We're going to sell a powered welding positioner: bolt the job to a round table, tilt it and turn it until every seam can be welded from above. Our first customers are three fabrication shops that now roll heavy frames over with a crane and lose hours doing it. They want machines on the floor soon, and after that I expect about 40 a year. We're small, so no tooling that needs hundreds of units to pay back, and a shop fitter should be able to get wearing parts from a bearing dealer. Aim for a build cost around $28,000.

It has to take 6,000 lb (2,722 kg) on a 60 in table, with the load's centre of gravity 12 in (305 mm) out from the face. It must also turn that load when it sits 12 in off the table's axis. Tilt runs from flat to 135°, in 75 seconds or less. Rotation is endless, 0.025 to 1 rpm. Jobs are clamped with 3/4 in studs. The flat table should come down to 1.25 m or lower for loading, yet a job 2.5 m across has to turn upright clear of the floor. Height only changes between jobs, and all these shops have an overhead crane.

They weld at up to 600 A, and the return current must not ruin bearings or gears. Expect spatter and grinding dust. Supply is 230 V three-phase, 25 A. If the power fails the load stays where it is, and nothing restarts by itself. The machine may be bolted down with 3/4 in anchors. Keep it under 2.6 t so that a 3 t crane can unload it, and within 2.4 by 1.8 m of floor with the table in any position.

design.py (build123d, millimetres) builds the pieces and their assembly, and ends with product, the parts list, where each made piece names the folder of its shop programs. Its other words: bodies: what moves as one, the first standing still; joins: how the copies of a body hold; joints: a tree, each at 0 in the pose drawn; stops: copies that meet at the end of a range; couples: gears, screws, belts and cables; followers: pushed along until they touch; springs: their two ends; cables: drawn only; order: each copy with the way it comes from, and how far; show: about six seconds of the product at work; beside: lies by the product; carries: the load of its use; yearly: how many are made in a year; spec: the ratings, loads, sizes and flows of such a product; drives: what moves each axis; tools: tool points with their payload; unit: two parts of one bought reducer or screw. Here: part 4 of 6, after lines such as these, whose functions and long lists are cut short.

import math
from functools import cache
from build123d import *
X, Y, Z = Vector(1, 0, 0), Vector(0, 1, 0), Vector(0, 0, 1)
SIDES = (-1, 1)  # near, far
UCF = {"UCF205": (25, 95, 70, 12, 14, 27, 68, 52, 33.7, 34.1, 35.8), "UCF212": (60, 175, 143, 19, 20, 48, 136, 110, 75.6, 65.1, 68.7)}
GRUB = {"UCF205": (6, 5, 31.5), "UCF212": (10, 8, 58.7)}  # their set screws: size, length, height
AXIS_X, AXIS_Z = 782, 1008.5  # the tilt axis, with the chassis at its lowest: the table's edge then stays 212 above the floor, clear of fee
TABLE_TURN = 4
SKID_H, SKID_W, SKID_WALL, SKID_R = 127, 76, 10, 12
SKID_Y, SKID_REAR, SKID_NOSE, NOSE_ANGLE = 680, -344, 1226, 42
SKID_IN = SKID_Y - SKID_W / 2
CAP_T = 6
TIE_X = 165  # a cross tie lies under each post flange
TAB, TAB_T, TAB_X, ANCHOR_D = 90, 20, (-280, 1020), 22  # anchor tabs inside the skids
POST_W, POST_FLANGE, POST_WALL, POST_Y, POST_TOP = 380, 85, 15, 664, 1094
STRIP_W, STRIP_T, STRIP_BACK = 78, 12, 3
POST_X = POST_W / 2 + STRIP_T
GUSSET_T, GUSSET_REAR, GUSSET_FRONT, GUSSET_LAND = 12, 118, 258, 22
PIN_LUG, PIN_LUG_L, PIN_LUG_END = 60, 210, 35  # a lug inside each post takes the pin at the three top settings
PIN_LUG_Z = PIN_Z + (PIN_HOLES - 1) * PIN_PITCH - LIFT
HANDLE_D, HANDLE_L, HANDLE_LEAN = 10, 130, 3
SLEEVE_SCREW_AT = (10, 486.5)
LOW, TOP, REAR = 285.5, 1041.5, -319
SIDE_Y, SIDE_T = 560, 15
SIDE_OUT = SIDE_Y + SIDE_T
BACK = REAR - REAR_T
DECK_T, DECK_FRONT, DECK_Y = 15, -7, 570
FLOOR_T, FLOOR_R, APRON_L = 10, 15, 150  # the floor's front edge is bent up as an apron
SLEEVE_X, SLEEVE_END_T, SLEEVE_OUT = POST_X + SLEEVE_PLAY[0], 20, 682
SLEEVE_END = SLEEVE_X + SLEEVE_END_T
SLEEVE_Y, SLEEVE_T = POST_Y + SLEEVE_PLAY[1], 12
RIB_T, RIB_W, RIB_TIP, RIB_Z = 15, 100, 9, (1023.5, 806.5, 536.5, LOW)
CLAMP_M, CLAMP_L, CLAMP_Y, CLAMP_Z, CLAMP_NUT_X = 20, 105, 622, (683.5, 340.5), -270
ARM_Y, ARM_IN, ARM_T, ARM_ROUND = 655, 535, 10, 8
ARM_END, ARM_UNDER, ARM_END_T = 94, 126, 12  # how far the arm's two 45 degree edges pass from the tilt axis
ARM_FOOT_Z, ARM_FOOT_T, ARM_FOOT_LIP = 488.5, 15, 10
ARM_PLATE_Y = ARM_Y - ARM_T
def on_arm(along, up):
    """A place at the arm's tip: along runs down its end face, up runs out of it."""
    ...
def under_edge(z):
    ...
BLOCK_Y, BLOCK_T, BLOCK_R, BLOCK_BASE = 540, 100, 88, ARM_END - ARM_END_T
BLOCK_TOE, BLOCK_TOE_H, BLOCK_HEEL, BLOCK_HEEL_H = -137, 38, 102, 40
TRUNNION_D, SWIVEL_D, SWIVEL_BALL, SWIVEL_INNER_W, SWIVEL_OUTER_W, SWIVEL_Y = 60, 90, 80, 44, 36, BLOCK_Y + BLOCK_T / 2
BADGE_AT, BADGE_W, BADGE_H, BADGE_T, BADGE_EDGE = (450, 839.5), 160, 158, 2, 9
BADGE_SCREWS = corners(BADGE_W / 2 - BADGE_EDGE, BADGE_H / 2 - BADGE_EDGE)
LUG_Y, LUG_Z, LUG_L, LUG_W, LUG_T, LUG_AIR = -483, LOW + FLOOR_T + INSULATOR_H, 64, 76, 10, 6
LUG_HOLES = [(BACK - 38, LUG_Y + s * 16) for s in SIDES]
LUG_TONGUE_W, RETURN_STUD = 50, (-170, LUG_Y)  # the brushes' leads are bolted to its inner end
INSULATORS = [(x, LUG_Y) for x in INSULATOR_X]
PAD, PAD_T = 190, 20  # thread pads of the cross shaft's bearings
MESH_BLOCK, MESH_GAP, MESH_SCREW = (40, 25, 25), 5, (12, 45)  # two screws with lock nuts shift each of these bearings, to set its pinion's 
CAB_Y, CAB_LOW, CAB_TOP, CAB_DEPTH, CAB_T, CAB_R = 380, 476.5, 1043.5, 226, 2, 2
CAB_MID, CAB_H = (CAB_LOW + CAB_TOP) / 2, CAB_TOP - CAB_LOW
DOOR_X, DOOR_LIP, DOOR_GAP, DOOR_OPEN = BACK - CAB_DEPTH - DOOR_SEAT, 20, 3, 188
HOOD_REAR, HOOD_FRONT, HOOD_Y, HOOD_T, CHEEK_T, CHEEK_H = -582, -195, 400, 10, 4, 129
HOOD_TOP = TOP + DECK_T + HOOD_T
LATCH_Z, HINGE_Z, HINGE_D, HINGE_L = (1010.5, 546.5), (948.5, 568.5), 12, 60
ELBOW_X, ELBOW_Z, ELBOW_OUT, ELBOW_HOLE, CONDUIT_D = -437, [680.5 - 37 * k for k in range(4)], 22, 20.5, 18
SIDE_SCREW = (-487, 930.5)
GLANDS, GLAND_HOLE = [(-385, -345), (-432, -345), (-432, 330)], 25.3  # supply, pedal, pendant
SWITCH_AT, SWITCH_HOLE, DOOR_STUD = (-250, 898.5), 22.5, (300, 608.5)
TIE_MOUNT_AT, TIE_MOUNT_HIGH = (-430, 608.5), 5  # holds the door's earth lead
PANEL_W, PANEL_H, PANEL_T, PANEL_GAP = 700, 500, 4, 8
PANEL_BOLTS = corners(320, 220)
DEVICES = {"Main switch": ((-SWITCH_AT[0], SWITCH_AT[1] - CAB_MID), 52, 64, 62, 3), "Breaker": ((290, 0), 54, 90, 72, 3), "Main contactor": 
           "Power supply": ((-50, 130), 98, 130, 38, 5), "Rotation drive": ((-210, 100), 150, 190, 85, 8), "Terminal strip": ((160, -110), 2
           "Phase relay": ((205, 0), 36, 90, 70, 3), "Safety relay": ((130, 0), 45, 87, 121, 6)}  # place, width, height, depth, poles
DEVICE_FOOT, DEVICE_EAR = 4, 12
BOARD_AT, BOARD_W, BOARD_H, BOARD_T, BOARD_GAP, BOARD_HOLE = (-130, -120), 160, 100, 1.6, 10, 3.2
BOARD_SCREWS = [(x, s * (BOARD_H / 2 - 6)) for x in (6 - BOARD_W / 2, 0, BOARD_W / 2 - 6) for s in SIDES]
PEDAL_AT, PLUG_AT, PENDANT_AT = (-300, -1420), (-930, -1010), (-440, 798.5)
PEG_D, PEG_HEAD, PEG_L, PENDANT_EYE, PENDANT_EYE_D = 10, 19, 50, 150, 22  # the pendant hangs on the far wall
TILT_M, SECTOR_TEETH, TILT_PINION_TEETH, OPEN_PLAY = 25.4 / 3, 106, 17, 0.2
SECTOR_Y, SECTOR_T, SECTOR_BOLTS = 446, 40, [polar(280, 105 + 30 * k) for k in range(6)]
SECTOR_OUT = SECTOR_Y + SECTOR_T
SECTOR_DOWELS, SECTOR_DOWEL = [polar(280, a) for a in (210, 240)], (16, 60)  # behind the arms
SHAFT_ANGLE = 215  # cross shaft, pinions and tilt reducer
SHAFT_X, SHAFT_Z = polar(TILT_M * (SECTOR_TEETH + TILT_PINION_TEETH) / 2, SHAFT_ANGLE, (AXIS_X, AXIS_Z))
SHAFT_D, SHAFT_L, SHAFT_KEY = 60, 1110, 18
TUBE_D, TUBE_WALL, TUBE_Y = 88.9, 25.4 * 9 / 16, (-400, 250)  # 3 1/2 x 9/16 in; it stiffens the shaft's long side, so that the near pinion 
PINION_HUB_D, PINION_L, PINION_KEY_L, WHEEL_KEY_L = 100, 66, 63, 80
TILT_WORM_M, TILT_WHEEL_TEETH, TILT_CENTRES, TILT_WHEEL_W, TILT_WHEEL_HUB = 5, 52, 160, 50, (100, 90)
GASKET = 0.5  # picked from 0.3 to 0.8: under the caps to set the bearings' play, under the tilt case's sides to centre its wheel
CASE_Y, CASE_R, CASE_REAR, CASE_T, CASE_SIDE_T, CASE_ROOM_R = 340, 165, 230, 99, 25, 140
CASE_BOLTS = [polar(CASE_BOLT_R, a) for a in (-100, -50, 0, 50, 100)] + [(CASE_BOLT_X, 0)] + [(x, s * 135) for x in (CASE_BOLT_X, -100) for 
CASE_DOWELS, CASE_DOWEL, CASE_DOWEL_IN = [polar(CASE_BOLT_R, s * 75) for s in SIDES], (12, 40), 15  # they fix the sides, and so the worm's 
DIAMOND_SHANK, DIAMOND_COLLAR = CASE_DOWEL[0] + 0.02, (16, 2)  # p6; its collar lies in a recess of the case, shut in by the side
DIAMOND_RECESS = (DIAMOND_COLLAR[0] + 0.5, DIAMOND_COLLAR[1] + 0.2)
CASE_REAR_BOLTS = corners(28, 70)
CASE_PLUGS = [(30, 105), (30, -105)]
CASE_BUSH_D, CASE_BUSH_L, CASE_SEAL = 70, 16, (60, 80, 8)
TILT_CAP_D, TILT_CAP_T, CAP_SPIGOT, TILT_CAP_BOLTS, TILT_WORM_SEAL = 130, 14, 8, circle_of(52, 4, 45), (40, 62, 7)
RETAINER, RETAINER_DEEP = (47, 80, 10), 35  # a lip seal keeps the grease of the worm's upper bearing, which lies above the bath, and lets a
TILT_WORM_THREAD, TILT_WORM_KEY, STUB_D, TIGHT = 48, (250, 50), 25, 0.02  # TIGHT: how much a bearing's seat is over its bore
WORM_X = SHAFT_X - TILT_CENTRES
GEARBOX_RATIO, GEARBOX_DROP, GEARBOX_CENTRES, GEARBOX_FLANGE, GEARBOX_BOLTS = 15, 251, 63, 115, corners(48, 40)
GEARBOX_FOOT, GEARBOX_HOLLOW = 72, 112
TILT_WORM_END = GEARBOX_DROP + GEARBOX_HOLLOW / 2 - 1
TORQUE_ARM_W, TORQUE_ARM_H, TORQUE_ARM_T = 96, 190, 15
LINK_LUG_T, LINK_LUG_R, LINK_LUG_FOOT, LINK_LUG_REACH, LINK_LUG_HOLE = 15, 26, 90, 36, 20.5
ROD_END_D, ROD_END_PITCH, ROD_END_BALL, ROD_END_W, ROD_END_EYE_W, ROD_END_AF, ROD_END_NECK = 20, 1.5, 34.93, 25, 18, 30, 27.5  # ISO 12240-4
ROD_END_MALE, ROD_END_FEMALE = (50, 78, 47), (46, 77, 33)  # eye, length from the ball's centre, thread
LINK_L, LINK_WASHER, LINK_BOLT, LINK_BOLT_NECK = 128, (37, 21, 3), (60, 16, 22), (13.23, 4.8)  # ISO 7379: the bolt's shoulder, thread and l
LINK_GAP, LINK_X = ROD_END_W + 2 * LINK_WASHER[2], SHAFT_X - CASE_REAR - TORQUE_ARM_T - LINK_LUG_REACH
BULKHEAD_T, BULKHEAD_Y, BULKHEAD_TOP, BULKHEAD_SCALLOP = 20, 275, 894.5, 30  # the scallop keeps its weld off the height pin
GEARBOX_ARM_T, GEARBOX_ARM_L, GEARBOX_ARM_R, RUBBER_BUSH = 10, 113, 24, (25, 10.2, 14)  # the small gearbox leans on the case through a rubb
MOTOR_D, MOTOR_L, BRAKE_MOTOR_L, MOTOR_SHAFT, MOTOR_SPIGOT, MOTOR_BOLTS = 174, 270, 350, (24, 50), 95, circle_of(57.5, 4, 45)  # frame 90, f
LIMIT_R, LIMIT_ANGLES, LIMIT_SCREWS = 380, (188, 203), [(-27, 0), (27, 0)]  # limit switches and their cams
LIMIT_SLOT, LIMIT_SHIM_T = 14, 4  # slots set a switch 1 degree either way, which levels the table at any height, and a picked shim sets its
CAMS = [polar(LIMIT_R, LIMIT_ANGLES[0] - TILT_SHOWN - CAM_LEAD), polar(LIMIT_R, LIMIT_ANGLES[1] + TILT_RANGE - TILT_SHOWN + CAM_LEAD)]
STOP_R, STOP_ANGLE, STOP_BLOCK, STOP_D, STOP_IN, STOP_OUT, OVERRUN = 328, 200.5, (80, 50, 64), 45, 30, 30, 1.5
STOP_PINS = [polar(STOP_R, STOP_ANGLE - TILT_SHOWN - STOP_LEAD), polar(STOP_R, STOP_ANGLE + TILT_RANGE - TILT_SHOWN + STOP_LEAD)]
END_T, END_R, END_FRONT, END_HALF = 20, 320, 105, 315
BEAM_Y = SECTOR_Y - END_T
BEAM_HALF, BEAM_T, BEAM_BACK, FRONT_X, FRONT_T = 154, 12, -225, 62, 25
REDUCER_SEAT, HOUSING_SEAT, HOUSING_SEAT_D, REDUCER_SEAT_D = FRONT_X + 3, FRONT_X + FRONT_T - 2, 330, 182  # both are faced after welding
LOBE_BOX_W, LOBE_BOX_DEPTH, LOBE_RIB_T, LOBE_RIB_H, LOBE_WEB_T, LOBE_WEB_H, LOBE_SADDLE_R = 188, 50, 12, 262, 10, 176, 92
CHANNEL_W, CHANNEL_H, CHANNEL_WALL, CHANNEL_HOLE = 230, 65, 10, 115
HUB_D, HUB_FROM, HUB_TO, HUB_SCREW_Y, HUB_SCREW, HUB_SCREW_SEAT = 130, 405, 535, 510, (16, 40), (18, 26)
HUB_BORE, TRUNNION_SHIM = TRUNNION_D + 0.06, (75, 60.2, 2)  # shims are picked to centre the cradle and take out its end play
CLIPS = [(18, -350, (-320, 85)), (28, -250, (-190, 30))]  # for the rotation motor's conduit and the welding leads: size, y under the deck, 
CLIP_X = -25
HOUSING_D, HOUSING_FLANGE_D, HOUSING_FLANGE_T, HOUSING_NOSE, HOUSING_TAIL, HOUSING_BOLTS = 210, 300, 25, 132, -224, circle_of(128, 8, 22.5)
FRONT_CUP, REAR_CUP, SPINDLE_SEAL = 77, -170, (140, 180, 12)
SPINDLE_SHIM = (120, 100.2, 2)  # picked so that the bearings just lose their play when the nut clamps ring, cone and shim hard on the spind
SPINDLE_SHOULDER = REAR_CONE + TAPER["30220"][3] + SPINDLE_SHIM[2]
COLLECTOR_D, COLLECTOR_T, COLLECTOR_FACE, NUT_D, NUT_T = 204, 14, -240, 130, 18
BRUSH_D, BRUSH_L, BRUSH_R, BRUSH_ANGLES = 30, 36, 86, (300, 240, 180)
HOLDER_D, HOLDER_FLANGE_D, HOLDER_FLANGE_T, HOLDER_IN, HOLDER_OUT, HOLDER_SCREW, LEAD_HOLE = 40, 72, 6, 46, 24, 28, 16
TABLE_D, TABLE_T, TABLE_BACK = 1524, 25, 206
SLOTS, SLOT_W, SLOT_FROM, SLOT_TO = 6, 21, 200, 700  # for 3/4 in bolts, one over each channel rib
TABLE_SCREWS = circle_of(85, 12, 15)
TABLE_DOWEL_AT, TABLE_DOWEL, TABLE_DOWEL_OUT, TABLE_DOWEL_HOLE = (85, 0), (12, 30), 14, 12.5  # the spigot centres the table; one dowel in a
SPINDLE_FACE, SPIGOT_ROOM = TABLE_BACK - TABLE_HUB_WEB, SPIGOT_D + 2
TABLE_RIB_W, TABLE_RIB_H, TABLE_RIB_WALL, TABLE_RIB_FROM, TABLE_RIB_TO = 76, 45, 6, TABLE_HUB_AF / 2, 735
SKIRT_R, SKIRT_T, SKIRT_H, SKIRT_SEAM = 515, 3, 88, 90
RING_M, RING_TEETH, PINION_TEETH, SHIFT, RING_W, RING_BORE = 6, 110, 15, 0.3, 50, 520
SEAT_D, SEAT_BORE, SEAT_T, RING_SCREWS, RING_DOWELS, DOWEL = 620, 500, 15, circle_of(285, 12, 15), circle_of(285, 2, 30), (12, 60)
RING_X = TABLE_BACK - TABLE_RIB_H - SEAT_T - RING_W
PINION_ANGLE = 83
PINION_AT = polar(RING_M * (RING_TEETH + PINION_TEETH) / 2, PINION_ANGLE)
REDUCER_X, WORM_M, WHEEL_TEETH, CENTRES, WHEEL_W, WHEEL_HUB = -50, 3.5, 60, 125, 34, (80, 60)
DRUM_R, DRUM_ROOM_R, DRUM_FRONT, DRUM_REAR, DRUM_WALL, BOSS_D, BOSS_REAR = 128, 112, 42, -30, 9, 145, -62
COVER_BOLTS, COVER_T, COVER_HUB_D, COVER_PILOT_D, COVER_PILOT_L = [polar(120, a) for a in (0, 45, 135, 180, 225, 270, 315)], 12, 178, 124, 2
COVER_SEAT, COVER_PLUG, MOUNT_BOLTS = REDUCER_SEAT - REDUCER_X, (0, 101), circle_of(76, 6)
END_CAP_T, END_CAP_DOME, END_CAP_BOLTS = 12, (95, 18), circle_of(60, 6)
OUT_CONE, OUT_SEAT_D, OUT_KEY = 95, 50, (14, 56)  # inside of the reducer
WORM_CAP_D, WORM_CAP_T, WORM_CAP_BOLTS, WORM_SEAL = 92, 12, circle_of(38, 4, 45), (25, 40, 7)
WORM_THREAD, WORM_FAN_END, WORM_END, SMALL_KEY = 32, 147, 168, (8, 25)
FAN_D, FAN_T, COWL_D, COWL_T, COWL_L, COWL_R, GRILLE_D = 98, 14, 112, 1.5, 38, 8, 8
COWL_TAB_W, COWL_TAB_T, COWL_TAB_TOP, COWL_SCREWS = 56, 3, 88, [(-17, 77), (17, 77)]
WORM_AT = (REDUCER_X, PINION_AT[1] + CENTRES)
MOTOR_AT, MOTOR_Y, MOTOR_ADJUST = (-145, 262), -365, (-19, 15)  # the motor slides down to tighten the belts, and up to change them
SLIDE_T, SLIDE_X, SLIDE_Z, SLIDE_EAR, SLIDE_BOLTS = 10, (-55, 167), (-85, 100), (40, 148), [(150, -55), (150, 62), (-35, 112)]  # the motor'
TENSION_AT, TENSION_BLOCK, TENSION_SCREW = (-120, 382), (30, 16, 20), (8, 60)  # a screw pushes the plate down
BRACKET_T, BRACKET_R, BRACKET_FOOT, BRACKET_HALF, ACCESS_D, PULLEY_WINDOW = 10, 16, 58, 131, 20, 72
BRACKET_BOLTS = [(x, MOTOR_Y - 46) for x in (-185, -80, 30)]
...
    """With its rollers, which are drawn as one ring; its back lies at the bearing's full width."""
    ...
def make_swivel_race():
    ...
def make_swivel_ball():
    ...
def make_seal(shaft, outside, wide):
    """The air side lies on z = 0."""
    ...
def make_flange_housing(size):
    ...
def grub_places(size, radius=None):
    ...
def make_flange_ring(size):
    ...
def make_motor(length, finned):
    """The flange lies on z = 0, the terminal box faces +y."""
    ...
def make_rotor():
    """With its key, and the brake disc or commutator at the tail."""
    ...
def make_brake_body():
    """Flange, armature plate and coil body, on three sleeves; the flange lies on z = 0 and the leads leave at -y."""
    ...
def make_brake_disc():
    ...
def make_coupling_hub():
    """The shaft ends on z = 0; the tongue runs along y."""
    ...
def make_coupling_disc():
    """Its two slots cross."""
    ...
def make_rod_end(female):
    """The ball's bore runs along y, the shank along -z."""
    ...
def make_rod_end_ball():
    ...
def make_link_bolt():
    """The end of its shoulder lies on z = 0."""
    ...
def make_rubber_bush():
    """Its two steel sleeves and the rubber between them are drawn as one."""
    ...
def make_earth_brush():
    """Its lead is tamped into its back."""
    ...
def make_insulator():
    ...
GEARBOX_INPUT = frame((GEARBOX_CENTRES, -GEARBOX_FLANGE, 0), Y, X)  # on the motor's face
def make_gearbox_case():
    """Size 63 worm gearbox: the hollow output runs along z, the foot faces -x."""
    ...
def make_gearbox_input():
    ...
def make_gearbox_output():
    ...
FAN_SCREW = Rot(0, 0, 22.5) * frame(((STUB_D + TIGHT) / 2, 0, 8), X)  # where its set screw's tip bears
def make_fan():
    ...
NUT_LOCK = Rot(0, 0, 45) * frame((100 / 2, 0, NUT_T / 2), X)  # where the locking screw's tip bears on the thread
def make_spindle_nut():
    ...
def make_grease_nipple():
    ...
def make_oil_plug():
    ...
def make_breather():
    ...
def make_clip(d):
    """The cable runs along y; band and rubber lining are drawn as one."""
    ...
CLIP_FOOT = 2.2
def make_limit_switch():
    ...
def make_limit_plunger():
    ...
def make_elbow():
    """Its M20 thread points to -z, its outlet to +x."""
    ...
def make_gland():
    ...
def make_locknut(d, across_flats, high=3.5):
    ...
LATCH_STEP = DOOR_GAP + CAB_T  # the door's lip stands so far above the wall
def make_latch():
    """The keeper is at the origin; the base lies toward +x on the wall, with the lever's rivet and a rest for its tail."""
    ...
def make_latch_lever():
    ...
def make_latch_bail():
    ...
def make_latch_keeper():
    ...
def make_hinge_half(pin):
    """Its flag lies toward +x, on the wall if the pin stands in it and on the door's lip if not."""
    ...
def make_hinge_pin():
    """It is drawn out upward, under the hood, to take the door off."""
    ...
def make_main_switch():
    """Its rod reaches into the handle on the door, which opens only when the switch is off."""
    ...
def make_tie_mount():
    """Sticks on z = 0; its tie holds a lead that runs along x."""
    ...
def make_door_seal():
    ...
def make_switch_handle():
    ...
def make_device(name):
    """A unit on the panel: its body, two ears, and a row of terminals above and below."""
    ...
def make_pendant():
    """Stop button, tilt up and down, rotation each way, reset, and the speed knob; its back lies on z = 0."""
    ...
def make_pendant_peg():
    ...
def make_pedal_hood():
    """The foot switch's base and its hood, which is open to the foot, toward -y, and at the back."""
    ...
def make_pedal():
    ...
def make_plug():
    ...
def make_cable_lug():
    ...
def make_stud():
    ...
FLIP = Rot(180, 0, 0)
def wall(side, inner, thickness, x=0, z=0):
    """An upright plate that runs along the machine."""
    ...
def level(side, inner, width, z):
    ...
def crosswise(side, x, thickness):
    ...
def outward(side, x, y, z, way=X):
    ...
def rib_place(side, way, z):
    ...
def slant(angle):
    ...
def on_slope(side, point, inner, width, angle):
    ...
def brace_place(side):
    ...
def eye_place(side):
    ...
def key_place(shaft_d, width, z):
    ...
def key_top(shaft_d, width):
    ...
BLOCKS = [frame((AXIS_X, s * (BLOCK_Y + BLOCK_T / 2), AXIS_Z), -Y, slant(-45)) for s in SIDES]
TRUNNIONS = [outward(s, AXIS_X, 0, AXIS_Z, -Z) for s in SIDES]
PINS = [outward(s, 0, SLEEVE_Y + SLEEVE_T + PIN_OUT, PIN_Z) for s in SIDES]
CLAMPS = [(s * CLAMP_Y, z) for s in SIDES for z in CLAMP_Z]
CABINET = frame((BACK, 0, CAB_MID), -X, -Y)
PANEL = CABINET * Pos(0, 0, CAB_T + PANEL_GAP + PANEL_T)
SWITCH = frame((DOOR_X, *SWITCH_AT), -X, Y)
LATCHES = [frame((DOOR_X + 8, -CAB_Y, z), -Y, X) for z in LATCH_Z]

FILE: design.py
PENDANT = frame((PENDANT_AT[0], CAB_Y, PENDANT_AT[1]), Y, -X)
PEG_AT = PENDANT * Pos(0, PENDANT_EYE + (PENDANT_EYE_D - PEG_D) / 2)
EARTH_STUDS = [frame((SIDE_SCREW[0], -CAB_Y, SIDE_SCREW[1]), -Y), frame((DOOR_X - CAB_T, *DOOR_STUD), -X)]
TIE_MOUNT = frame((TIE_MOUNT_AT[0], CAB_Y - CAB_T, TIE_MOUNT_AT[1]), -Y, X)
HINGE_AT = (DOOR_X - CAB_T + DOOR_LIP + HINGE_D / 2, CAB_Y + HINGE_D / 2)

SHAFT_TURN = meshing_turn(0, SECTOR_TEETH, SHAFT_ANGLE, TILT_PINION_TEETH)
SHAFT = frame((SHAFT_X, 0, SHAFT_Z), -Y, X) * Rot(0, 0, SHAFT_TURN)
TILT_PINIONS = [SHAFT * Pos(0, 0, SECTOR_OUT) * FLIP, SHAFT * Pos(0, 0, -SECTOR_OUT)]
SHAFT_BEARINGS = [frame((SHAFT_X, s * SIDE_Y, SHAFT_Z), Y * -s, X) for s in SIDES]
MESH_SCREWS = [frame(Vector(SHAFT_X, s * (SIDE_Y - MESH_BLOCK[1] / 2), SHAFT_Z) + way * UCF["UCF212"][1] / 2, way, way.cross(Y)) for s in SIDES for way in (-X, -Z)]  # where their tips bear
CASE = frame((SHAFT_X, CASE_Y, SHAFT_Z), -Y, X)
CASE_SIDES = [face * Pos(0, 0, CASE_T / 2 + GASKET) for face in (CASE, CASE * FLIP)]
PLUG_HOLES = [place * Pos(*q, CASE_SIDE_T) for place in CASE_SIDES for q in CASE_PLUGS]  # the first is the highest on the near side
CASE_CAPS = [CASE * end for end in CASE_ENDS]  # lower, upper
TILT_WORM_PLACE = frame((WORM_X, CASE_Y, SHAFT_Z), -Z, X) * Rot(0, 0, (180 - SHAFT_TURN) * TILT_WHEEL_TEETH)
TORQUE_ARM = frame((SHAFT_X - CASE_REAR, CASE_Y, SHAFT_Z), -X, -Y)
BULKHEAD_X = LINK_X - LINK_LUG_REACH - BULKHEAD_T
LINK = Pos(LINK_X, CASE_Y, SHAFT_Z)
ROD_ENDS = [LINK * FLIP, LINK * Pos(0, 0, LINK_L)]
LINK_EYES = [frame((LINK_X, CASE_Y, SHAFT_Z + high), -Y, way) for high, way in ((0, -X), (LINK_L, X))]  # on the case, on the bulkhead
LINK_GRIP = LINK_GAP / 2 + LINK_LUG_T
GEARBOX = Pos(WORM_X, CASE_Y, SHAFT_Z - GEARBOX_DROP)
GEARBOX_ARM = GEARBOX * frame((-GEARBOX_FOOT, 0, 0), -X, -Y)
TILT_MOTOR = GEARBOX * GEARBOX_INPUT
SWITCHES = [frame((x, SIDE_Y - LIMIT_SHIM_T, z), -Y, slant(a + 90)) for a, (x, z) in zip(LIMIT_ANGLES, LIMITS)]
STOP = frame(Vector(AXIS_X, SIDE_Y, AXIS_Z) + slant(STOP_ANGLE) * STOP_R, -Y, slant(STOP_ANGLE + 90))

CRADLE = Pos(AXIS_X, 0, AXIS_Z)
SPIN = frame((AXIS_X, 0, AXIS_Z), X, Y)
TABLE = SPIN * Rot(0, 0, TABLE_TURN)
HOLDERS = [SPIN * Rot(0, 0, a) * Pos(BRUSH_R, 0, BEAM_BACK - CHANNEL_H) * FLIP for a in BRUSH_ANGLES]
DECK_CLIPS = [frame((CLIP_X, y, TOP), -Z, Y) for _, y, _ in CLIPS]
CHANNEL_CLIPS = [CRADLE * frame((BEAM_BACK - CHANNEL_H, *q), -X, -Z) for *_, q in CLIPS]
BRUSH_FACE = BEAM_BACK - CHANNEL_H - COLLECTOR_FACE
SPINDLE_BEARINGS = [SPIN * Pos(0, 0, FRONT_CUP), SPIN * Pos(0, 0, REAR_CUP) * FLIP]
SPINDLE_NUT = TABLE * Pos(0, 0, COLLECTOR_FACE - NUT_T)
NUTTED = [(-1, 4), (-1, 5), (1, 0), (1, 1), (1, 4), (1, 5)]  # side and hole of the sector bolts that have a lock nut inside

PINION_TURN = meshing_turn(TABLE_TURN, RING_TEETH, PINION_ANGLE, PINION_TEETH)
REDUCER = SPIN * Pos(*PINION_AT, REDUCER_X)
OUTPUT = REDUCER * Rot(0, 0, PINION_TURN)
OUT_BEARINGS = [REDUCER * Pos(0, 0, OUT_REAR_CUP), REDUCER * Pos(0, 0, OUT_CUP) * FLIP]
WORM_CAPS = [REDUCER * pad for pad in PADS]  # near, far
WORM = CRADLE * frame((WORM_AT[0], PINION_AT[0], WORM_AT[1]), -Y, -Z) * Rot(0, 0, (90 - PINION_TURN) * WHEEL_TEETH)
BRACKET = CRADLE * frame((0, MOTOR_Y, 0), -Y, X)
SLIDE = BRACKET * Pos(*MOTOR_AT, -SLIDE_T)
MOTOR = SLIDE * Rot(0, 0, -90)
TENSIONER = CRADLE * Pos(TENSION_AT[0], MOTOR_Y + TENSION_HIGH, 0)
BRAKE = CRADLE * frame((WORM_AT[0], BRAKE_Y, WORM_AT[1]), Y, -X)
JACK = WORM * Pos(0, 0, WORM_END + COUPLING_GAP) * Rot(0, 0, -90)
COUPLING_HUBS = [WORM * Pos(0, 0, WORM_END), JACK * FLIP]
JACK_PLATE = BRACKET * Pos(*WORM_AT, -JACK_SPACER[2] - JACK_PLATE_T)
JACK_BEARINGS = [BRACKET * Pos(*WORM_AT) * FLIP, JACK_PLATE * FLIP]
FAN = WORM * Pos(0, 0, FAN_T + 1 - WORM_FAN_END) * FLIP
PULLEYS = [MOTOR * Pos(0, 0, MOTOR_Y + SLIDE_T - BELT_Y), JACK * Pos(0, 0, JACK_FROM - BELT_Y)]
BELT_TURN = math.degrees(math.atan2(WORM_AT[1] - MOTOR_AT[1], WORM_AT[0] - MOTOR_AT[0]))
GUARD = CRADLE * frame((GUARD_AT[0], -BEAM_Y, GUARD_AT[1]), -Y, X)
BRAKE_COVER = GUARD * Pos(WORM_AT[0] - GUARD_AT[0], WORM_AT[1] - GUARD_AT[1], GUARD_T - GUARD_DEPTH - BRAKE_COVER_L)
APRON = CRADLE * frame((GUARD_AT[0], -BEAM_Y, APRON_LOW), Y, -X)

if __name__ == "__main__":
    for name, function in list(globals().items()):
        if name.startswith("make_") and function.__module__ == __name__:
            globals()[name] = cache(function)  # each piece is built once, however many copies it has
    assembly = Compound(children=[
        *[frame((SKID_REAR, s * SKID_Y, SKID_H / 2), X, Z) * make_skid() for s in SIDES],  # Skid
        *[frame((SKID_REAR - CAP_T, s * SKID_Y, SKID_H / 2), X, Z) * make_skid_cap() for s in SIDES],  # Skid cap
        *[frame((SKID_NOSE, s * SKID_Y, 0), slant(NOSE_ANGLE), slant(NOSE_ANGLE + 90)) * make_nose_cap() for s in SIDES],  # Nose cap
        *[frame((s * TIE_X, 0, SKID_H / 2), Y, Z) * make_cross_tie() for s in SIDES],  # Cross tie
        *[brace_place(s) * make_brace() for s in SIDES],  # Brace
        *[Pos(x, s * (SKID_IN - TAB / 2), 0) * make_anchor_tab() for s in SIDES for x in TAB_X],  # Anchor tab
        *[frame((0, s * POST_Y, SKID_H), Z, X * -s) * make_post() for s in SIDES],  # Post
        *[frame((x, s * (POST_Y - STRIP_BACK) - STRIP_W * (s > 0), SKID_H), X, Y) * make_guide_strip() for s in SIDES for x in (-POST_X, POST_W / 2)],  # Guide strip
        *[wall(s, POST_Y - STRIP_BACK - GUSSET_T, GUSSET_T, -POST_X, SKID_H) * Pos(0, 0, GUSSET_T) * Rot(0, 180, 0) * make_rear_gusset() for s in SIDES],  # Rear gusset
        *[wall(s, POST_Y - STRIP_BACK - GUSSET_T, GUSSET_T, POST_X, SKID_H) * make_front_gusset() for s in SIDES],  # Front gusset
        Pos(*PEDAL_AT, 0) * make_pedal_hood(),  # Pedal hood-1
        Pos(*PEDAL_AT, 0) * make_pedal(),  # Pedal-1
        frame((*PLUG_AT, 32), (-0.6, -0.8, 0)) * make_plug(),  # Supply plug-1

        wall(-1, SIDE_Y, SIDE_T) * make_side_plate(),  # Near side plate-1
        wall(1, SIDE_Y, SIDE_T) * make_far_side_plate(),  # Far side plate-1
        *[wall(s, SIDE_OUT, PAD_T, SHAFT_X, SHAFT_Z) * make_bearing_pad() for s in SIDES],  # Bearing pad
        *[Pos(0, s * (SIDE_OUT + PIN_LUG / 2), PIN_LUG_Z) * make_pin_lug() for s in SIDES],  # Pin lug
        *[place * Pos(0, 0, MESH_GAP) * make_mesh_block() for place in MESH_SCREWS],  # Mesh block
        STOP * make_stop_block(),  # Stop block-1
        frame((BACK, 0, 0), X, Y) * make_rear_plate(),  # Rear plate-1
        Pos(REAR, 0, LOW) * make_floor_plate(),  # Floor plate-1
        Pos(0, 0, TOP) * make_deck_plate(),  # Deck plate-1
        frame((BULKHEAD_X, 0, 0), X, Y) * make_bulkhead(),  # Bulkhead-1
        *[place * Pos(0, 0, z) * make_link_lug() for place in LINK_EYES for z in (LINK_GAP / 2, -LINK_GRIP)],  # Link lug
        *[wall(s, SLEEVE_Y, SLEEVE_T) * make_sleeve_plate() for s in SIDES],  # Sleeve plate
        *[outward(s, SLEEVE_SCREW_AT[0], SLEEVE_Y + SLEEVE_T, SLEEVE_SCREW_AT[1]) * make_screw("button", 6, 10) for s in SIDES],  # Sleeve screw
        *[crosswise(s, SLEEVE_X, SLEEVE_END_T) * make_sleeve_front() for s in SIDES],  # Sleeve front
        *[crosswise(s, -SLEEVE_END, SLEEVE_END_T) * make_sleeve_rear() for s in SIDES],  # Sleeve rear
        *[rib_place(s, -1, z) * make_sleeve_rib() for s in SIDES for z in RIB_Z],  # Sleeve rib
        *[rib_place(s, 1, LOW) * make_front_rib() for s in SIDES],  # Front rib
        *[frame((-SLEEVE_END, *q), -X, Y) * make_clamp_block() for q in CLAMPS],  # Clamp block
        *[frame((-POST_X - CLAMP_L, *q), -X, Y) * make_clamp_screw() for q in CLAMPS],  # Clamp screw
        *[frame((CLAMP_NUT_X, *q), -X, Z) * make_nut(CLAMP_M) for q in CLAMPS],  # Clamp nut
        *[place * make_height_pin() for place in PINS],  # Height pin
        *[place * Pos(0, 0, HANDLE_D / 2) * Rot(0, 0, -HANDLE_LEAN) * Rot(90, 0, 0) * make_pin_handle() for place in PINS],  # Pin handle
        *[wall(s, ARM_PLATE_Y, ARM_T) * make_arm_plate() for s in SIDES],  # Arm plate
        *[frame(((SLEEVE_END + ARM_TOP_END) / 2, s * SIDE_OUT, TOP - ARM_T), Z, X * s) * make_arm_top() for s in SIDES],  # Arm top
        *[level(s, ARM_IN, SIDE_Y - ARM_IN, TOP - ARM_T) * make_arm_ledge() for s in SIDES],  # Arm ledge
        *[on_slope(s, under_edge(ARM_FOOT_Z), SIDE_OUT, ARM_PLATE_Y - SIDE_OUT, 45) * make_arm_underside() for s in SIDES],  # Arm underside
        *[frame((0, s * SIDE_OUT, ARM_FOOT_Z - ARM_FOOT_T * (s > 0)), Z * s, X) * make_arm_foot() for s in SIDES],  # Arm foot
        *[on_slope(s, on_arm(0, -ARM_END), ARM_IN, ARM_Y - ARM_IN, -45) * make_arm_end() for s in SIDES],  # Arm end
        BLOCKS[0] * make_trunnion_block(),  # Trunnion block-1
        BLOCKS[1] * make_far_trunnion_block(),  # Far trunnion block-1
        *[place * Pos(BLOCK_HEEL, -BLOCK_BASE) * make_shear_bar() for place in BLOCKS],  # Shear bar
        *[place * make_swivel_race() for place in BLOCKS],  # Trunnion race
        *[place * make_swivel_ball() for place in BLOCKS],  # Trunnion ball
        *[place * NIPPLE * make_grease_nipple() for place in BLOCKS],  # Grease nipple
        *[eye_place(s) * make_lifting_eye() for s in SIDES],  # Lifting eye
        *[wall(s, ARM_Y, BADGE_T, *BADGE_AT) * make_name_plate() for s in SIDES],  # Name plate
        *[outward(s, BADGE_AT[0] + x, ARM_Y + BADGE_T, BADGE_AT[1] + z) * make_screw("button", 4, 10) for s in SIDES for x, z in BADGE_SCREWS],  # Name plate screw
        *[Pos(*q, LOW + FLOOR_T) * make_insulator() for q in INSULATORS],  # Insulator
        *[place * make_bolt(10, 25) for q in INSULATORS for place in (Pos(*q, LOW) * FLIP, Pos(*q, LUG_Z + LUG_T))],  # Insulator bolt
        Pos(0, 0, LUG_Z) * make_earth_lug(),  # Earth lug-1
        Pos(*LUG_HOLES[0], LUG_Z + LUG_T) * make_bolt(12, 45),  # Earth bolt-1
        *[Pos(*q, LUG_Z) * FLIP * make_nut(12) for q in (LUG_HOLES[0], RETURN_STUD)],  # Earth nut
        Pos(*RETURN_STUD, LUG_Z + LUG_T) * make_cable_lug(),  # Cable lug-1
        Pos(*RETURN_STUD, LUG_Z + LUG_T + 4) * make_bolt(12, 30),  # Cable lug bolt-1

        Pos(0, 0, TOP + DECK_T) * make_hood(),  # Hood-1
        wall(-1, HOOD_Y - CHEEK_T, CHEEK_T, BACK, HOOD_TOP) * make_hood_cheek(),  # Hood cheek-1
        wall(1, HOOD_Y - CHEEK_T, CHEEK_T, BACK, HOOD_TOP) * make_far_hood_cheek(),  # Far hood cheek-1
        CABINET * make_cabinet_body(),  # Cabinet body-1
        Pos(0, 0, CAB_TOP - CAB_T) * make_cabinet_top(),  # Cabinet top-1
        Pos(0, 0, CAB_LOW) * make_cabinet_bottom(),  # Cabinet bottom-1
        frame((DOOR_X - CAB_T, 0, CAB_MID), X, Y) * make_door(),  # Door-1
        *[place * make_latch() for place in LATCHES],  # Door latch
        *[place * make_latch_lever() for place in LATCHES],  # Latch lever
        *[place * make_latch_bail() for place in LATCHES],  # Latch bail
        frame((DOOR_X, 0, CAB_MID), X, Y) * make_door_seal(),  # Door seal-1
        TIE_MOUNT * make_tie_mount(),  # Cable tie mount-1
        *[place * Pos(0, 0, LATCH_STEP) * make_latch_keeper() for place in LATCHES],  # Latch keeper
        *[frame((*HINGE_AT, z), -Z, X) * make_hinge_half(True) for z in HINGE_Z],  # Hinge pin half
        *[frame((*HINGE_AT, z), Z, -X) * make_hinge_half(False) for z in HINGE_Z],  # Hinge cap half
        *[Pos(*HINGE_AT, z) * make_hinge_pin() for z in HINGE_Z],  # Hinge pin
        SWITCH * FLIP * make_locknut(22, 27),  # Handle nut-1
        SWITCH * Pos(0, 0, CAB_T) * make_switch_handle(),  # Switch handle-1
        *[frame((ELBOW_X, -CAB_Y, z), -Y, X) * make_elbow() for z in ELBOW_Z],  # Conduit elbow
        *[frame((ELBOW_X, CAB_T - CAB_Y, z), Y, X) * make_locknut(20, 26) for z in ELBOW_Z],  # Elbow locknut
        *[Pos(*q, CAB_LOW) * FLIP * make_gland() for q in GLANDS],  # Cable gland
        *[Pos(*q, CAB_LOW + CAB_T) * make_locknut(25, 30) for q in GLANDS],  # Gland locknut
        *[place * make_screw("cap", 6, 16) for place in EARTH_STUDS],  # Earth stud
        *[place * FLIP * Pos(0, 0, CAB_T) * make_sleeve(11.8, 6.1, 1.6) for place in EARTH_STUDS],  # Earth lock washer
        *[place * FLIP * Pos(0, 0, CAB_T + 1.6) * make_nut(6) for place in EARTH_STUDS],  # Earth stud nut
        *[CABINET * Pos(*q, CAB_T) * make_sleeve(20, 10.5, PANEL_GAP) for q in PANEL_BOLTS],  # Panel spacer
        PANEL * Pos(0, 0, -PANEL_T) * make_panel(),  # Panel-1
        *[PANEL * Pos(*q) * make_bolt(10, 25) for q in PANEL_BOLTS],  # Panel bolt
        PANEL * Pos(*DEVICES["Main switch"][0]) * make_main_switch(),  # Main switch-1
        PANEL * Pos(*DEVICES["Breaker"][0]) * make_device("Breaker"),  # Breaker-1
        PANEL * Pos(*DEVICES["Main contactor"][0]) * make_device("Main contactor"),  # Main contactor-1
        PANEL * Pos(*DEVICES["Tilt starter"][0]) * make_device("Tilt starter"),  # Tilt starter-1
        PANEL * Pos(*DEVICES["Power supply"][0]) * make_device("Power supply"),  # Power supply-1
        PANEL * Pos(*DEVICES["Rotation drive"][0]) * make_device("Rotation drive"),  # Rotation drive-1
        PANEL * Pos(*DEVICES["Terminal strip"][0]) * make_device("Terminal strip"),  # Terminal strip-1
        PANEL * Pos(*DEVICES["Phase relay"][0]) * make_device("Phase relay"),  # Phase relay-1
        PANEL * Pos(*DEVICES["Safety relay"][0]) * make_device("Safety relay"),  # Safety relay-1
        *[PANEL * Pos(*q, DEVICE_FOOT) * make_screw("pan", 4, 8) for q in DEVICE_SCREWS],  # Device screw
        *[PANEL * Pos(*BOARD_AT) * Pos(*q) * make_sleeve(6, 3.2, BOARD_GAP) for q in BOARD_SCREWS],  # Board spacer
        PANEL * Pos(*BOARD_AT, BOARD_GAP) * make_control_board(),  # Control board-1
        *[PANEL * Pos(*BOARD_AT) * Pos(*q, BOARD_GAP + BOARD_T) * make_screw("pan", 3, 16) for q in BOARD_SCREWS],  # Board screw
        PENDANT * make_pendant(),  # Pendant-1
        PEG_AT * make_pendant_peg(),  # Pendant peg-1
        *[place * make_clip(CLIPS[0][0]) for place in (DECK_CLIPS[0], CHANNEL_CLIPS[0])],  # Conduit clip
        *[place * make_clip(CLIPS[1][0]) for place in (DECK_CLIPS[1], CHANNEL_CLIPS[1])],  # Lead clip
        *[place * Pos(clip_sizes(d)[1], 0, CLIP_FOOT) * make_screw("cap", 6, 10) for places in (DECK_CLIPS, CHANNEL_CLIPS) for place, (d, *_) in zip(places, CLIPS)],  # Clip bolt

        SHAFT * make_cross_shaft(),  # Cross shaft-1
        SHAFT * Pos(0, 0, -TUBE_Y[1]) * make_torque_tube(),  # Torque tube-1
        *[SHAFT * key_place(SHAFT_D, SHAFT_KEY, -s * SHAFT_KEYS[1][0]) * make_key(SHAFT_KEY, PINION_KEY_L) for s in SIDES],  # Tilt pinion key
        SHAFT * key_place(SHAFT_D, SHAFT_KEY, -CASE_Y) * make_key(SHAFT_KEY, WHEEL_KEY_L),  # Tilt wheel key-1
        *[place * make_tilt_pinion() for place in TILT_PINIONS],  # Tilt pinion
        *[place * make_flange_housing("UCF212") for place in SHAFT_BEARINGS],  # Shaft bearing housing
        *[place * make_flange_ring("UCF212") for place in SHAFT_BEARINGS],  # Shaft bearing ring
        *[place * grub * make_screw("set", *GRUB["UCF212"][:2]) for place in SHAFT_BEARINGS for grub in grub_places("UCF212")],  # Shaft bearing set screw
        *[frame((x, s * (SIDE_Y - UCF["UCF212"][4]), z), Y * -s) * make_bolt(16, 55) for s in SIDES for x, z in SHAFT_BOLTS],  # Shaft bearing bolt
        *[place * Pos(0, 0, MESH_SCREW[1]) * make_screw("cap", *MESH_SCREW) for place in MESH_SCREWS],  # Mesh screw
        *[place * Pos(0, 0, MESH_GAP + MESH_BLOCK[2]) * make_nut(MESH_SCREW[0]) for place in MESH_SCREWS],  # Mesh nut
        SHAFT * Pos(0, 0, -CASE_Y) * make_tilt_wheel(),  # Tilt worm wheel-1
        CASE * make_tilt_case(),  # Tilt case-1
        *[place * make_tilt_case_side() for place in CASE_SIDES],  # Tilt case side
        *[place * make_tilt_case_bush() for place in CASE_SIDES],  # Tilt case bush
        *[place * Pos(*q, -GASKET - CASE_DOWEL_IN) * make_sleeve(CASE_DOWEL[0], 0, CASE_DOWEL[1]) for place, q in zip(CASE_SIDES, CASE_DOWELS)],  # Tilt case dowel
        *[place * Pos(*q, DIAMOND_COLLAR[1] - DIAMOND_RECESS[1] - GASKET) * make_diamond_pin() for place, q in zip(CASE_SIDES, CASE_DOWELS[::-1])],  # Tilt case diamond pin
        *[place * Pos(0, 0, CASE_SIDE_T) * FLIP * make_seal(*CASE_SEAL) for place in CASE_SIDES],  # Cross shaft seal
        *[place * Pos(*q, CASE_SIDE_T) * make_bolt(10, 40) for place in CASE_SIDES for q in CASE_BOLTS],  # Tilt case bolt
        *[place * Pos(0, 0, -GASKET) * make_tilt_case_gasket() for place in CASE_SIDES],  # Tilt case gasket
        *[place * make_tilt_cap_gasket() for place in CASE_CAPS],  # Tilt cap gasket
        *[place * make_oil_plug() for place in PLUG_HOLES[1:]],  # Oil plug
        *[place * make_breather() for place in (PLUG_HOLES[0], REDUCER * Pos(*COVER_PLUG, DRUM_FRONT + COVER_T))],  # Breather
        TILT_WORM_PLACE * make_tilt_worm(),  # Tilt worm-1
        *[place * Pos(0, 0, -CAP_SPIGOT) * FLIP * make_cup("30208") for place in CASE_CAPS],  # Tilt worm cup
        *[place * Pos(0, 0, -CAP_SPIGOT) * FLIP * make_cone("30208") for place in CASE_CAPS],  # Tilt worm cone
        CASE_CAPS[0] * make_tilt_seal_cap(),  # Tilt seal cap-1
        CASE_CAPS[1] * make_tilt_blind_cap(),  # Tilt blind cap-1
        CASE_CAPS[1] * Pos(0, 0, TILT_CAP_T) * make_grease_nipple(),  # Grease nipple
        CASE_CAPS[1] * Pos(0, 0, -RETAINER_DEEP) * FLIP * make_seal(*RETAINER),  # Grease retainer-1
        CASE_CAPS[0] * Pos(0, 0, TILT_CAP_T) * FLIP * make_seal(*TILT_WORM_SEAL),  # Tilt worm seal-1
        *[place * Pos(*q, TILT_CAP_T) * make_bolt(10, 30) for place in CASE_CAPS for q in TILT_CAP_BOLTS],  # Tilt cap bolt
        TILT_WORM_PLACE * key_place(STUB_D, 8, TILT_WORM_KEY[0]) * make_key(8, TILT_WORM_KEY[1]),  # Tilt worm key-1
        GEARBOX * make_gearbox_case(),  # Gearbox case-1
        TILT_MOTOR * make_gearbox_input(),  # Gearbox input-1
        TILT_WORM_PLACE * Pos(0, 0, GEARBOX_DROP) * make_gearbox_output(),  # Gearbox output-1
        TILT_WORM_PLACE * Pos(0, 0, TILT_WORM_END + 1) * make_sleeve(35, 10.5, 3),  # Gearbox washer-1
        TILT_WORM_PLACE * Pos(0, 0, TILT_WORM_END + 4) * make_bolt(10, 20),  # Gearbox washer bolt-1
        TILT_MOTOR * Rot(0, 0, 180) * make_motor(BRAKE_MOTOR_L, True),  # Tilt motor-1
        TILT_MOTOR * make_rotor(),  # Tilt rotor-1
        *[TILT_MOTOR * Pos(*q, 10) * make_bolt(8, 20) for q in MOTOR_BOLTS],  # Tilt motor bolt
        TORQUE_ARM * make_torque_arm(),  # Torque arm-1
        *[TORQUE_ARM * Pos(*q, TORQUE_ARM_T) * make_bolt(12, 30) for q in CASE_REAR_BOLTS],  # Torque arm bolt
        ROD_ENDS[0] * make_rod_end(True),  # Lower rod end-1
        ROD_ENDS[0] * make_rod_end_ball(),  # Lower rod end ball-1
        ROD_ENDS[1] * make_rod_end(False),  # Upper rod end-1
        ROD_ENDS[1] * make_rod_end_ball(),  # Upper rod end ball-1
        LINK * Pos(0, 0, ROD_END_FEMALE[1]) * make_locknut(ROD_END_D, ROD_END_AF, 10),  # Rod end nut-1
        *[place * Pos(0, 0, z) * make_sleeve(*LINK_WASHER) for place in LINK_EYES for z in (ROD_END_W / 2, -LINK_GAP / 2)],  # Link washer
        *[place * Pos(0, 0, LINK_GRIP - LINK_BOLT[0]) * make_link_bolt() for place in LINK_EYES],  # Link bolt
        *[place * FLIP * Pos(0, 0, LINK_GRIP) * make_sleeve(30, 17, 3) for place in LINK_EYES],  # Link nut washer
        *[place * FLIP * Pos(0, 0, LINK_GRIP + 3) * make_nut(LINK_BOLT[1]) for place in LINK_EYES],  # Link nut
        GEARBOX_ARM * make_gearbox_arm(),  # Gearbox arm-1
        GEARBOX_ARM * Pos(0, GEARBOX_ARM_L, GEARBOX_ARM_T / 2) * make_rubber_bush(),  # Gearbox arm bush-1
        CASE * GEARBOX_ARM_SEAT * Pos(0, 0, RUBBER_BUSH[2]) * make_bolt(10, 30),  # Gearbox arm bolt-1
        *[GEARBOX_ARM * Pos(*q, GEARBOX_ARM_T) * make_bolt(8, 25) for q in GEARBOX_BOLTS],  # Gearbox bolt
        *[place * Pos(0, 0, -LIMIT_SHIM_T) * make_limit_shim() for place in SWITCHES],  # Limit shim

        *[place * make_limit_switch() for place in SWITCHES],  # Limit switch
        *[place * make_limit_plunger() for place in SWITCHES],  # Limit plunger
        *[place * Pos(*q, 6) * make_screw("cap", 5, 20) for place in SWITCHES for q in LIMIT_SCREWS],  # Limit switch screw

        wall(-1, BEAM_Y, END_T, AXIS_X, AXIS_Z) * make_near_end_plate(),  # Near end plate-1
        wall(1, BEAM_Y, END_T, AXIS_X, AXIS_Z) * make_end_plate(),  # Far end plate-1
        CRADLE * Pos(0, 0, BEAM_HALF - BEAM_T) * make_beam_top(),  # Beam top-1
        CRADLE * Pos(0, 0, -BEAM_HALF) * make_beam_flange(),  # Beam bottom-1
        SPIN * Pos(0, 0, BEAM_BACK) * make_beam_back(),  # Beam back-1
        SPIN * Pos(0, 0, FRONT_X) * make_beam_front(),  # Beam front-1
        *[CRADLE * Pos(0, PINION_AT[0], 0) * wall(s, LOBE_BOX_W / 2, LOBE_RIB_T, FRONT_X, BEAM_HALF) * make_lobe_rib() for s in SIDES],  # Lobe rib
        SPIN * Pos(PINION_AT[0], BEAM_HALF, FRONT_X - LOBE_BOX_DEPTH) * make_lobe_web(),  # Lobe web-1
        CRADLE * frame((BEAM_BACK - CHANNEL_H, 0, 0), Y, Z) * make_back_channel(),  # Back channel-1
        *[place * make_trunnion_hub() for place in TRUNNIONS],  # Trunnion hub
        *[place * make_trunnion_pin() for place in TRUNNIONS],  # Trunnion pin
        *[place * Pos(0, 0, HUB_TO) * make_sleeve(*TRUNNION_SHIM) for place in TRUNNIONS],  # Trunnion shim
        *[place * make_trunnion_spacer() for place in TRUNNIONS],  # Trunnion spacer
        *[place * key_place(TRUNNION_D, HUB_SCREW_SEAT[0], HUB_SCREW_Y) * Pos(0, 0, HUB_SCREW[1]) * make_screw("set", *HUB_SCREW) for place in TRUNNIONS],  # Trunnion set screw
        *[wall(s, SECTOR_Y, SECTOR_T, AXIS_X, AXIS_Z) * make_sector() for s in SIDES],  # Sector
        *[CRADLE * outward(-1, x, BEAM_Y + 85, z) * make_stud() for x, z in SECTOR_BOLTS[:2]],  # Sector stud
        *[CRADLE * outward(s, x, BEAM_Y, z) * make_sleeve(SECTOR_DOWEL[0], 0, SECTOR_DOWEL[1]) for s in SIDES for x, z in SECTOR_DOWELS],  # Sector dowel
        *[CRADLE * outward(s, x, SECTOR_OUT, z) * make_bolt(20, 60) for s in SIDES for x, z in SECTOR_BOLTS[2:4]],  # Sector screw
        *[CRADLE * outward(s, SECTOR_BOLTS[k][0], SECTOR_OUT, SECTOR_BOLTS[k][1]) * make_bolt(20, 80) for s, k in NUTTED],  # Sector bolt
        *[CRADLE * outward(s, SECTOR_BOLTS[k][0], BEAM_Y, SECTOR_BOLTS[k][1]) * FLIP * make_nut(20) for s, k in NUTTED],  # Sector nut
        *[CRADLE * outward(-1, x, SECTOR_OUT, z) * make_nut(20) for x, z in SECTOR_BOLTS[:2]],  # Sector nut
        *[CRADLE * outward(1, x, SECTOR_OUT, z) * make_limit_cam() for x, z in CAMS],  # Limit cam
        *[CRADLE * outward(1, x, SECTOR_OUT, z) * make_stop_pin() for x, z in STOP_PINS],  # Stop pin

        SPIN * make_spindle_housing(),  # Spindle housing-1
        *[SPIN * Pos(*q, HOUSING_SEAT + HOUSING_FLANGE_T) * make_bolt(16, 45) for q in HOUSING_BOLTS],  # Housing bolt
        *[SPIN * place * make_grease_nipple() for place in HOUSING_NIPPLES],  # Grease nipple
        SPINDLE_BEARINGS[0] * make_cup("32024"),  # Front spindle cup-1
        SPINDLE_BEARINGS[0] * make_cone("32024"),  # Front spindle cone-1
        SPINDLE_BEARINGS[1] * make_cup("30220"),  # Rear spindle cup-1
        SPINDLE_BEARINGS[1] * make_cone("30220"),  # Rear spindle cone-1
        *[SPIN * place * make_seal(*SPINDLE_SEAL) for place in (Pos(0, 0, HOUSING_NOSE) * FLIP, Pos(0, 0, HOUSING_TAIL))],  # Spindle seal
        TABLE * make_spindle(),  # Spindle-1
        TABLE * Pos(0, 0, SPINDLE_SHOULDER - SPINDLE_SHIM[2]) * make_sleeve(*SPINDLE_SHIM),  # Spindle shim-1
        TABLE * make_collector_ring(),  # Collector ring-1
        SPINDLE_NUT * make_spindle_nut(),  # Spindle nut-1
        SPINDLE_NUT * NUT_LOCK * Pos(0, 0, 12) * make_screw("set", 8, 12),  # Spindle nut screw-1
        *[place * make_brush_holder() for place in HOLDERS],  # Brush holder
        *[place * Pos(0, 0, BRUSH_FACE) * make_earth_brush() for place in HOLDERS],  # Earth brush
        *[place * Pos(0, 0, BRUSH_FACE + BRUSH_L) * make_brush_spring() for place in HOLDERS],  # Brush spring
        *[place * Pos(0, s * HOLDER_SCREW, HOLDER_FLANGE_T) * make_screw("cap", 5, 16) for place in HOLDERS for s in SIDES],  # Holder screw
        TABLE * Pos(0, 0, TABLE_BACK) * make_table_plate(),  # Table plate-1
        TABLE * Pos(0, 0, TABLE_BACK) * make_table_rim(),  # Table rim-1
        TABLE * Pos(0, 0, SPINDLE_FACE) * make_table_hub(),  # Table hub-1
        *[TABLE * Rot(0, 0, 360 * k / SLOTS) * frame((TABLE_RIB_FROM, 0, TABLE_BACK - TABLE_RIB_H), X, Y) * make_table_rib() for k in range(SLOTS)],  # Table rib
        *[TABLE * Rot(0, 0, SKIRT_SEAM + a) * Pos(0, 0, TABLE_BACK - SKIRT_H) * make_skirt_half() for a in (0, 180)],  # Skirt half
        TABLE * Pos(0, 0, RING_X + RING_W) * make_gear_seat(),  # Gear seat-1
        TABLE * Pos(0, 0, RING_X) * make_ring_gear(),  # Ring gear-1
        *[TABLE * Pos(*q, RING_X + RING_SINK[1]) * FLIP * make_screw("cap", 12, 50) for q in RING_SCREWS],  # Ring gear screw
        *[TABLE * Pos(*q, RING_X + 2) * make_sleeve(DOWEL[0], 0, DOWEL[1]) for q in RING_DOWELS],  # Ring gear dowel
        *[TABLE * Pos(*q, TABLE_BACK + TABLE_T - 0.08) * make_screw("sunk", 16, 65) for q in TABLE_SCREWS],  # Table screw
        TABLE * Pos(*TABLE_DOWEL_AT, SPINDLE_FACE + TABLE_DOWEL_OUT) * FLIP * make_sleeve(TABLE_DOWEL[0], 0, TABLE_DOWEL[1]),  # Table dowel-1

        REDUCER * make_reducer_case(),  # Reducer case-1
        REDUCER * make_reducer_cover(),  # Reducer cover-1
        REDUCER * Pos(0, 0, DRUM_FRONT) * make_cover_gasket(),  # Cover gasket-1
        REDUCER * Pos(0, 0, BOSS_REAR) * FLIP * make_end_cap_gasket(),  # End cap gasket-1
        *[place * make_worm_cap_gasket() for place in WORM_CAPS],  # Worm cap gasket
        *[REDUCER * Pos(*q, DRUM_FRONT + COVER_T) * make_bolt(8, 25) for q in COVER_BOLTS],  # Cover bolt
        REDUCER * Pos(0, 0, BOSS_REAR) * FLIP * make_reducer_end_cap(),  # Reducer end cap-1
        *[REDUCER * Pos(*q, BOSS_REAR - END_CAP_T) * FLIP * make_bolt(8, 25) for q in END_CAP_BOLTS],  # End cap bolt
        *[REDUCER * Pos(*q, HOUSING_SEAT - REDUCER_X) * make_bolt(12, 40) for q in MOUNT_BOLTS],  # Reducer bolt
        OUTPUT * make_pinion_shaft(),  # Pinion shaft-1
        OUTPUT * make_rotation_wheel(),  # Rotation worm wheel-1
        OUTPUT * key_place(OUT_SEAT_D, OUT_KEY[0], 0) * make_key(*OUT_KEY),  # Rotation wheel key-1
        OUTPUT * make_wheel_spacer(),  # Wheel spacer-1
        OUTPUT * Pos(0, 0, OUT_TAIL - 1) * FLIP * make_end_washer(),  # End washer-1
        OUTPUT * Pos(0, 0, OUT_TAIL - 7) * FLIP * make_bolt(12, 25),  # End washer bolt-1
        OUT_BEARINGS[0] * make_cup("30209"),  # Wheel cup-1
        OUT_BEARINGS[0] * make_cone("30209"),  # Wheel cone-1
        OUT_BEARINGS[1] * make_cup("30212"),  # Pinion cup-1
        OUT_BEARINGS[1] * make_cone("30212"),  # Pinion cone-1
        REDUCER * Pos(0, 0, COVER_END) * FLIP * make_seal(*CASE_SEAL),  # Pinion seal-1
        WORM * make_rotation_worm(),  # Rotation worm-1
        *[place * Pos(0, 0, -CAP_SPIGOT) * FLIP * make_cup("30305") for place in WORM_CAPS],  # Rotation worm cup
        *[place * Pos(0, 0, -CAP_SPIGOT) * FLIP * make_cone("30305") for place in WORM_CAPS],  # Rotation worm cone
        *[place * make_worm_cap() for place in WORM_CAPS],  # Worm cap
        *[place * Pos(0, 0, WORM_CAP_T) * FLIP * make_seal(*WORM_SEAL) for place in WORM_CAPS],  # Rotation worm seal
        *[place * Pos(*q, WORM_CAP_T) * make_bolt(6, 25) for place in WORM_CAPS for q in WORM_CAP_BOLTS],  # Worm cap bolt
        FAN * make_fan(),  # Reducer fan-1
        FAN * FAN_SCREW * Pos(0, 0, 8) * make_screw("set", 5, 8),  # Impeller set screw-1
        WORM_CAPS[1] * Pos(0, 0, COWL_L) * FLIP * make_fan_cowl(),  # Fan cowl-1
        WORM_CAPS[1] * make_cowl_tab(),  # Cowl tab-1
        *[WORM_CAPS[1] * Pos(*q, COWL_TAB_T) * make_bolt(6, 12) for q in COWL_SCREWS],  # Cowl bolt
        *[shaft * key_place(STUB_D, 8, z) * make_key(*SMALL_KEY) for shaft, seats in ((WORM, [WORM_KEY_Z]), (JACK, JACK_KEYS)) for z in seats],  # Input key
        *[place * make_coupling_hub() for place in COUPLING_HUBS],  # Coupling hub
        WORM * Pos(0, 0, WORM_END + COUPLING_GAP / 2) * make_coupling_disc(),  # Coupling disc-1
        *[place * frame((key_top(STUB_D, 8) + 16, 0, -COUPLING_KEY), X) * make_screw("set", 8, 16) for place in COUPLING_HUBS],  # Coupling set screw
        JACK * make_jack_shaft(),  # Jack shaft-1
        PULLEYS[1] * make_reducer_pulley(),  # Reducer pulley-1
        BRACKET * make_motor_bracket(),  # Motor bracket-1
        *[CRADLE * Pos(*q, BEAM_HALF + BRACKET_T) * make_bolt(10, 20) for q in BRACKET_BOLTS],  # Bracket bolt
        *[JACK_PLATE * Pos(*q, JACK_PLATE_T) * make_sleeve(*JACK_SPACER) for q in JACK_SPACERS],  # Jack spacer
        JACK_PLATE * make_jack_plate(),  # Jack plate-1
        *[JACK_PLATE * Pos(*q) * FLIP * make_screw("cap", 10, 140) for q in JACK_SPACERS],  # Jack plate screw
        *[place * make_flange_housing("UCF205") for place in JACK_BEARINGS],  # Jack bearing housing
        *[place * make_flange_ring("UCF205") for place in JACK_BEARINGS],  # Jack bearing ring
        *[place * grub * make_screw("set", *GRUB["UCF205"][:2]) for place in JACK_BEARINGS for grub in grub_places("UCF205")],  # Jack bearing set screw
        *[place * Pos(*q, UCF["UCF205"][4]) * make_bolt(10, 25) for place in JACK_BEARINGS for q in JACK_BOLTS],  # Jack bearing bolt
        *[BRAKE * Pos(*q, -BRAKE_SPACER[2]) * make_sleeve(*BRAKE_SPACER) for q in BRAKE_BOLTS],  # Brake spacer
        BRAKE * make_brake_body(),  # Brake body-1
        JACK * Pos(0, 0, JACK_FROM - BRAKE_Y) * FLIP * make_brake_disc(),  # Brake disc-1
        *[BRAKE * Pos(*q, BRAKE_L) * make_screw("cap", 6, 120) for q in BRAKE_BOLTS],  # Brake screw
        SLIDE * make_motor_slide(),  # Motor slide-1
        *[SLIDE * Pos(*q) * FLIP * make_sleeve(20, 10.5, 2) for q in SLIDE_BOLTS],  # Slide washer
        *[SLIDE * Pos(*q, -2) * FLIP * make_bolt(10, 25) for q in SLIDE_BOLTS],  # Slide bolt
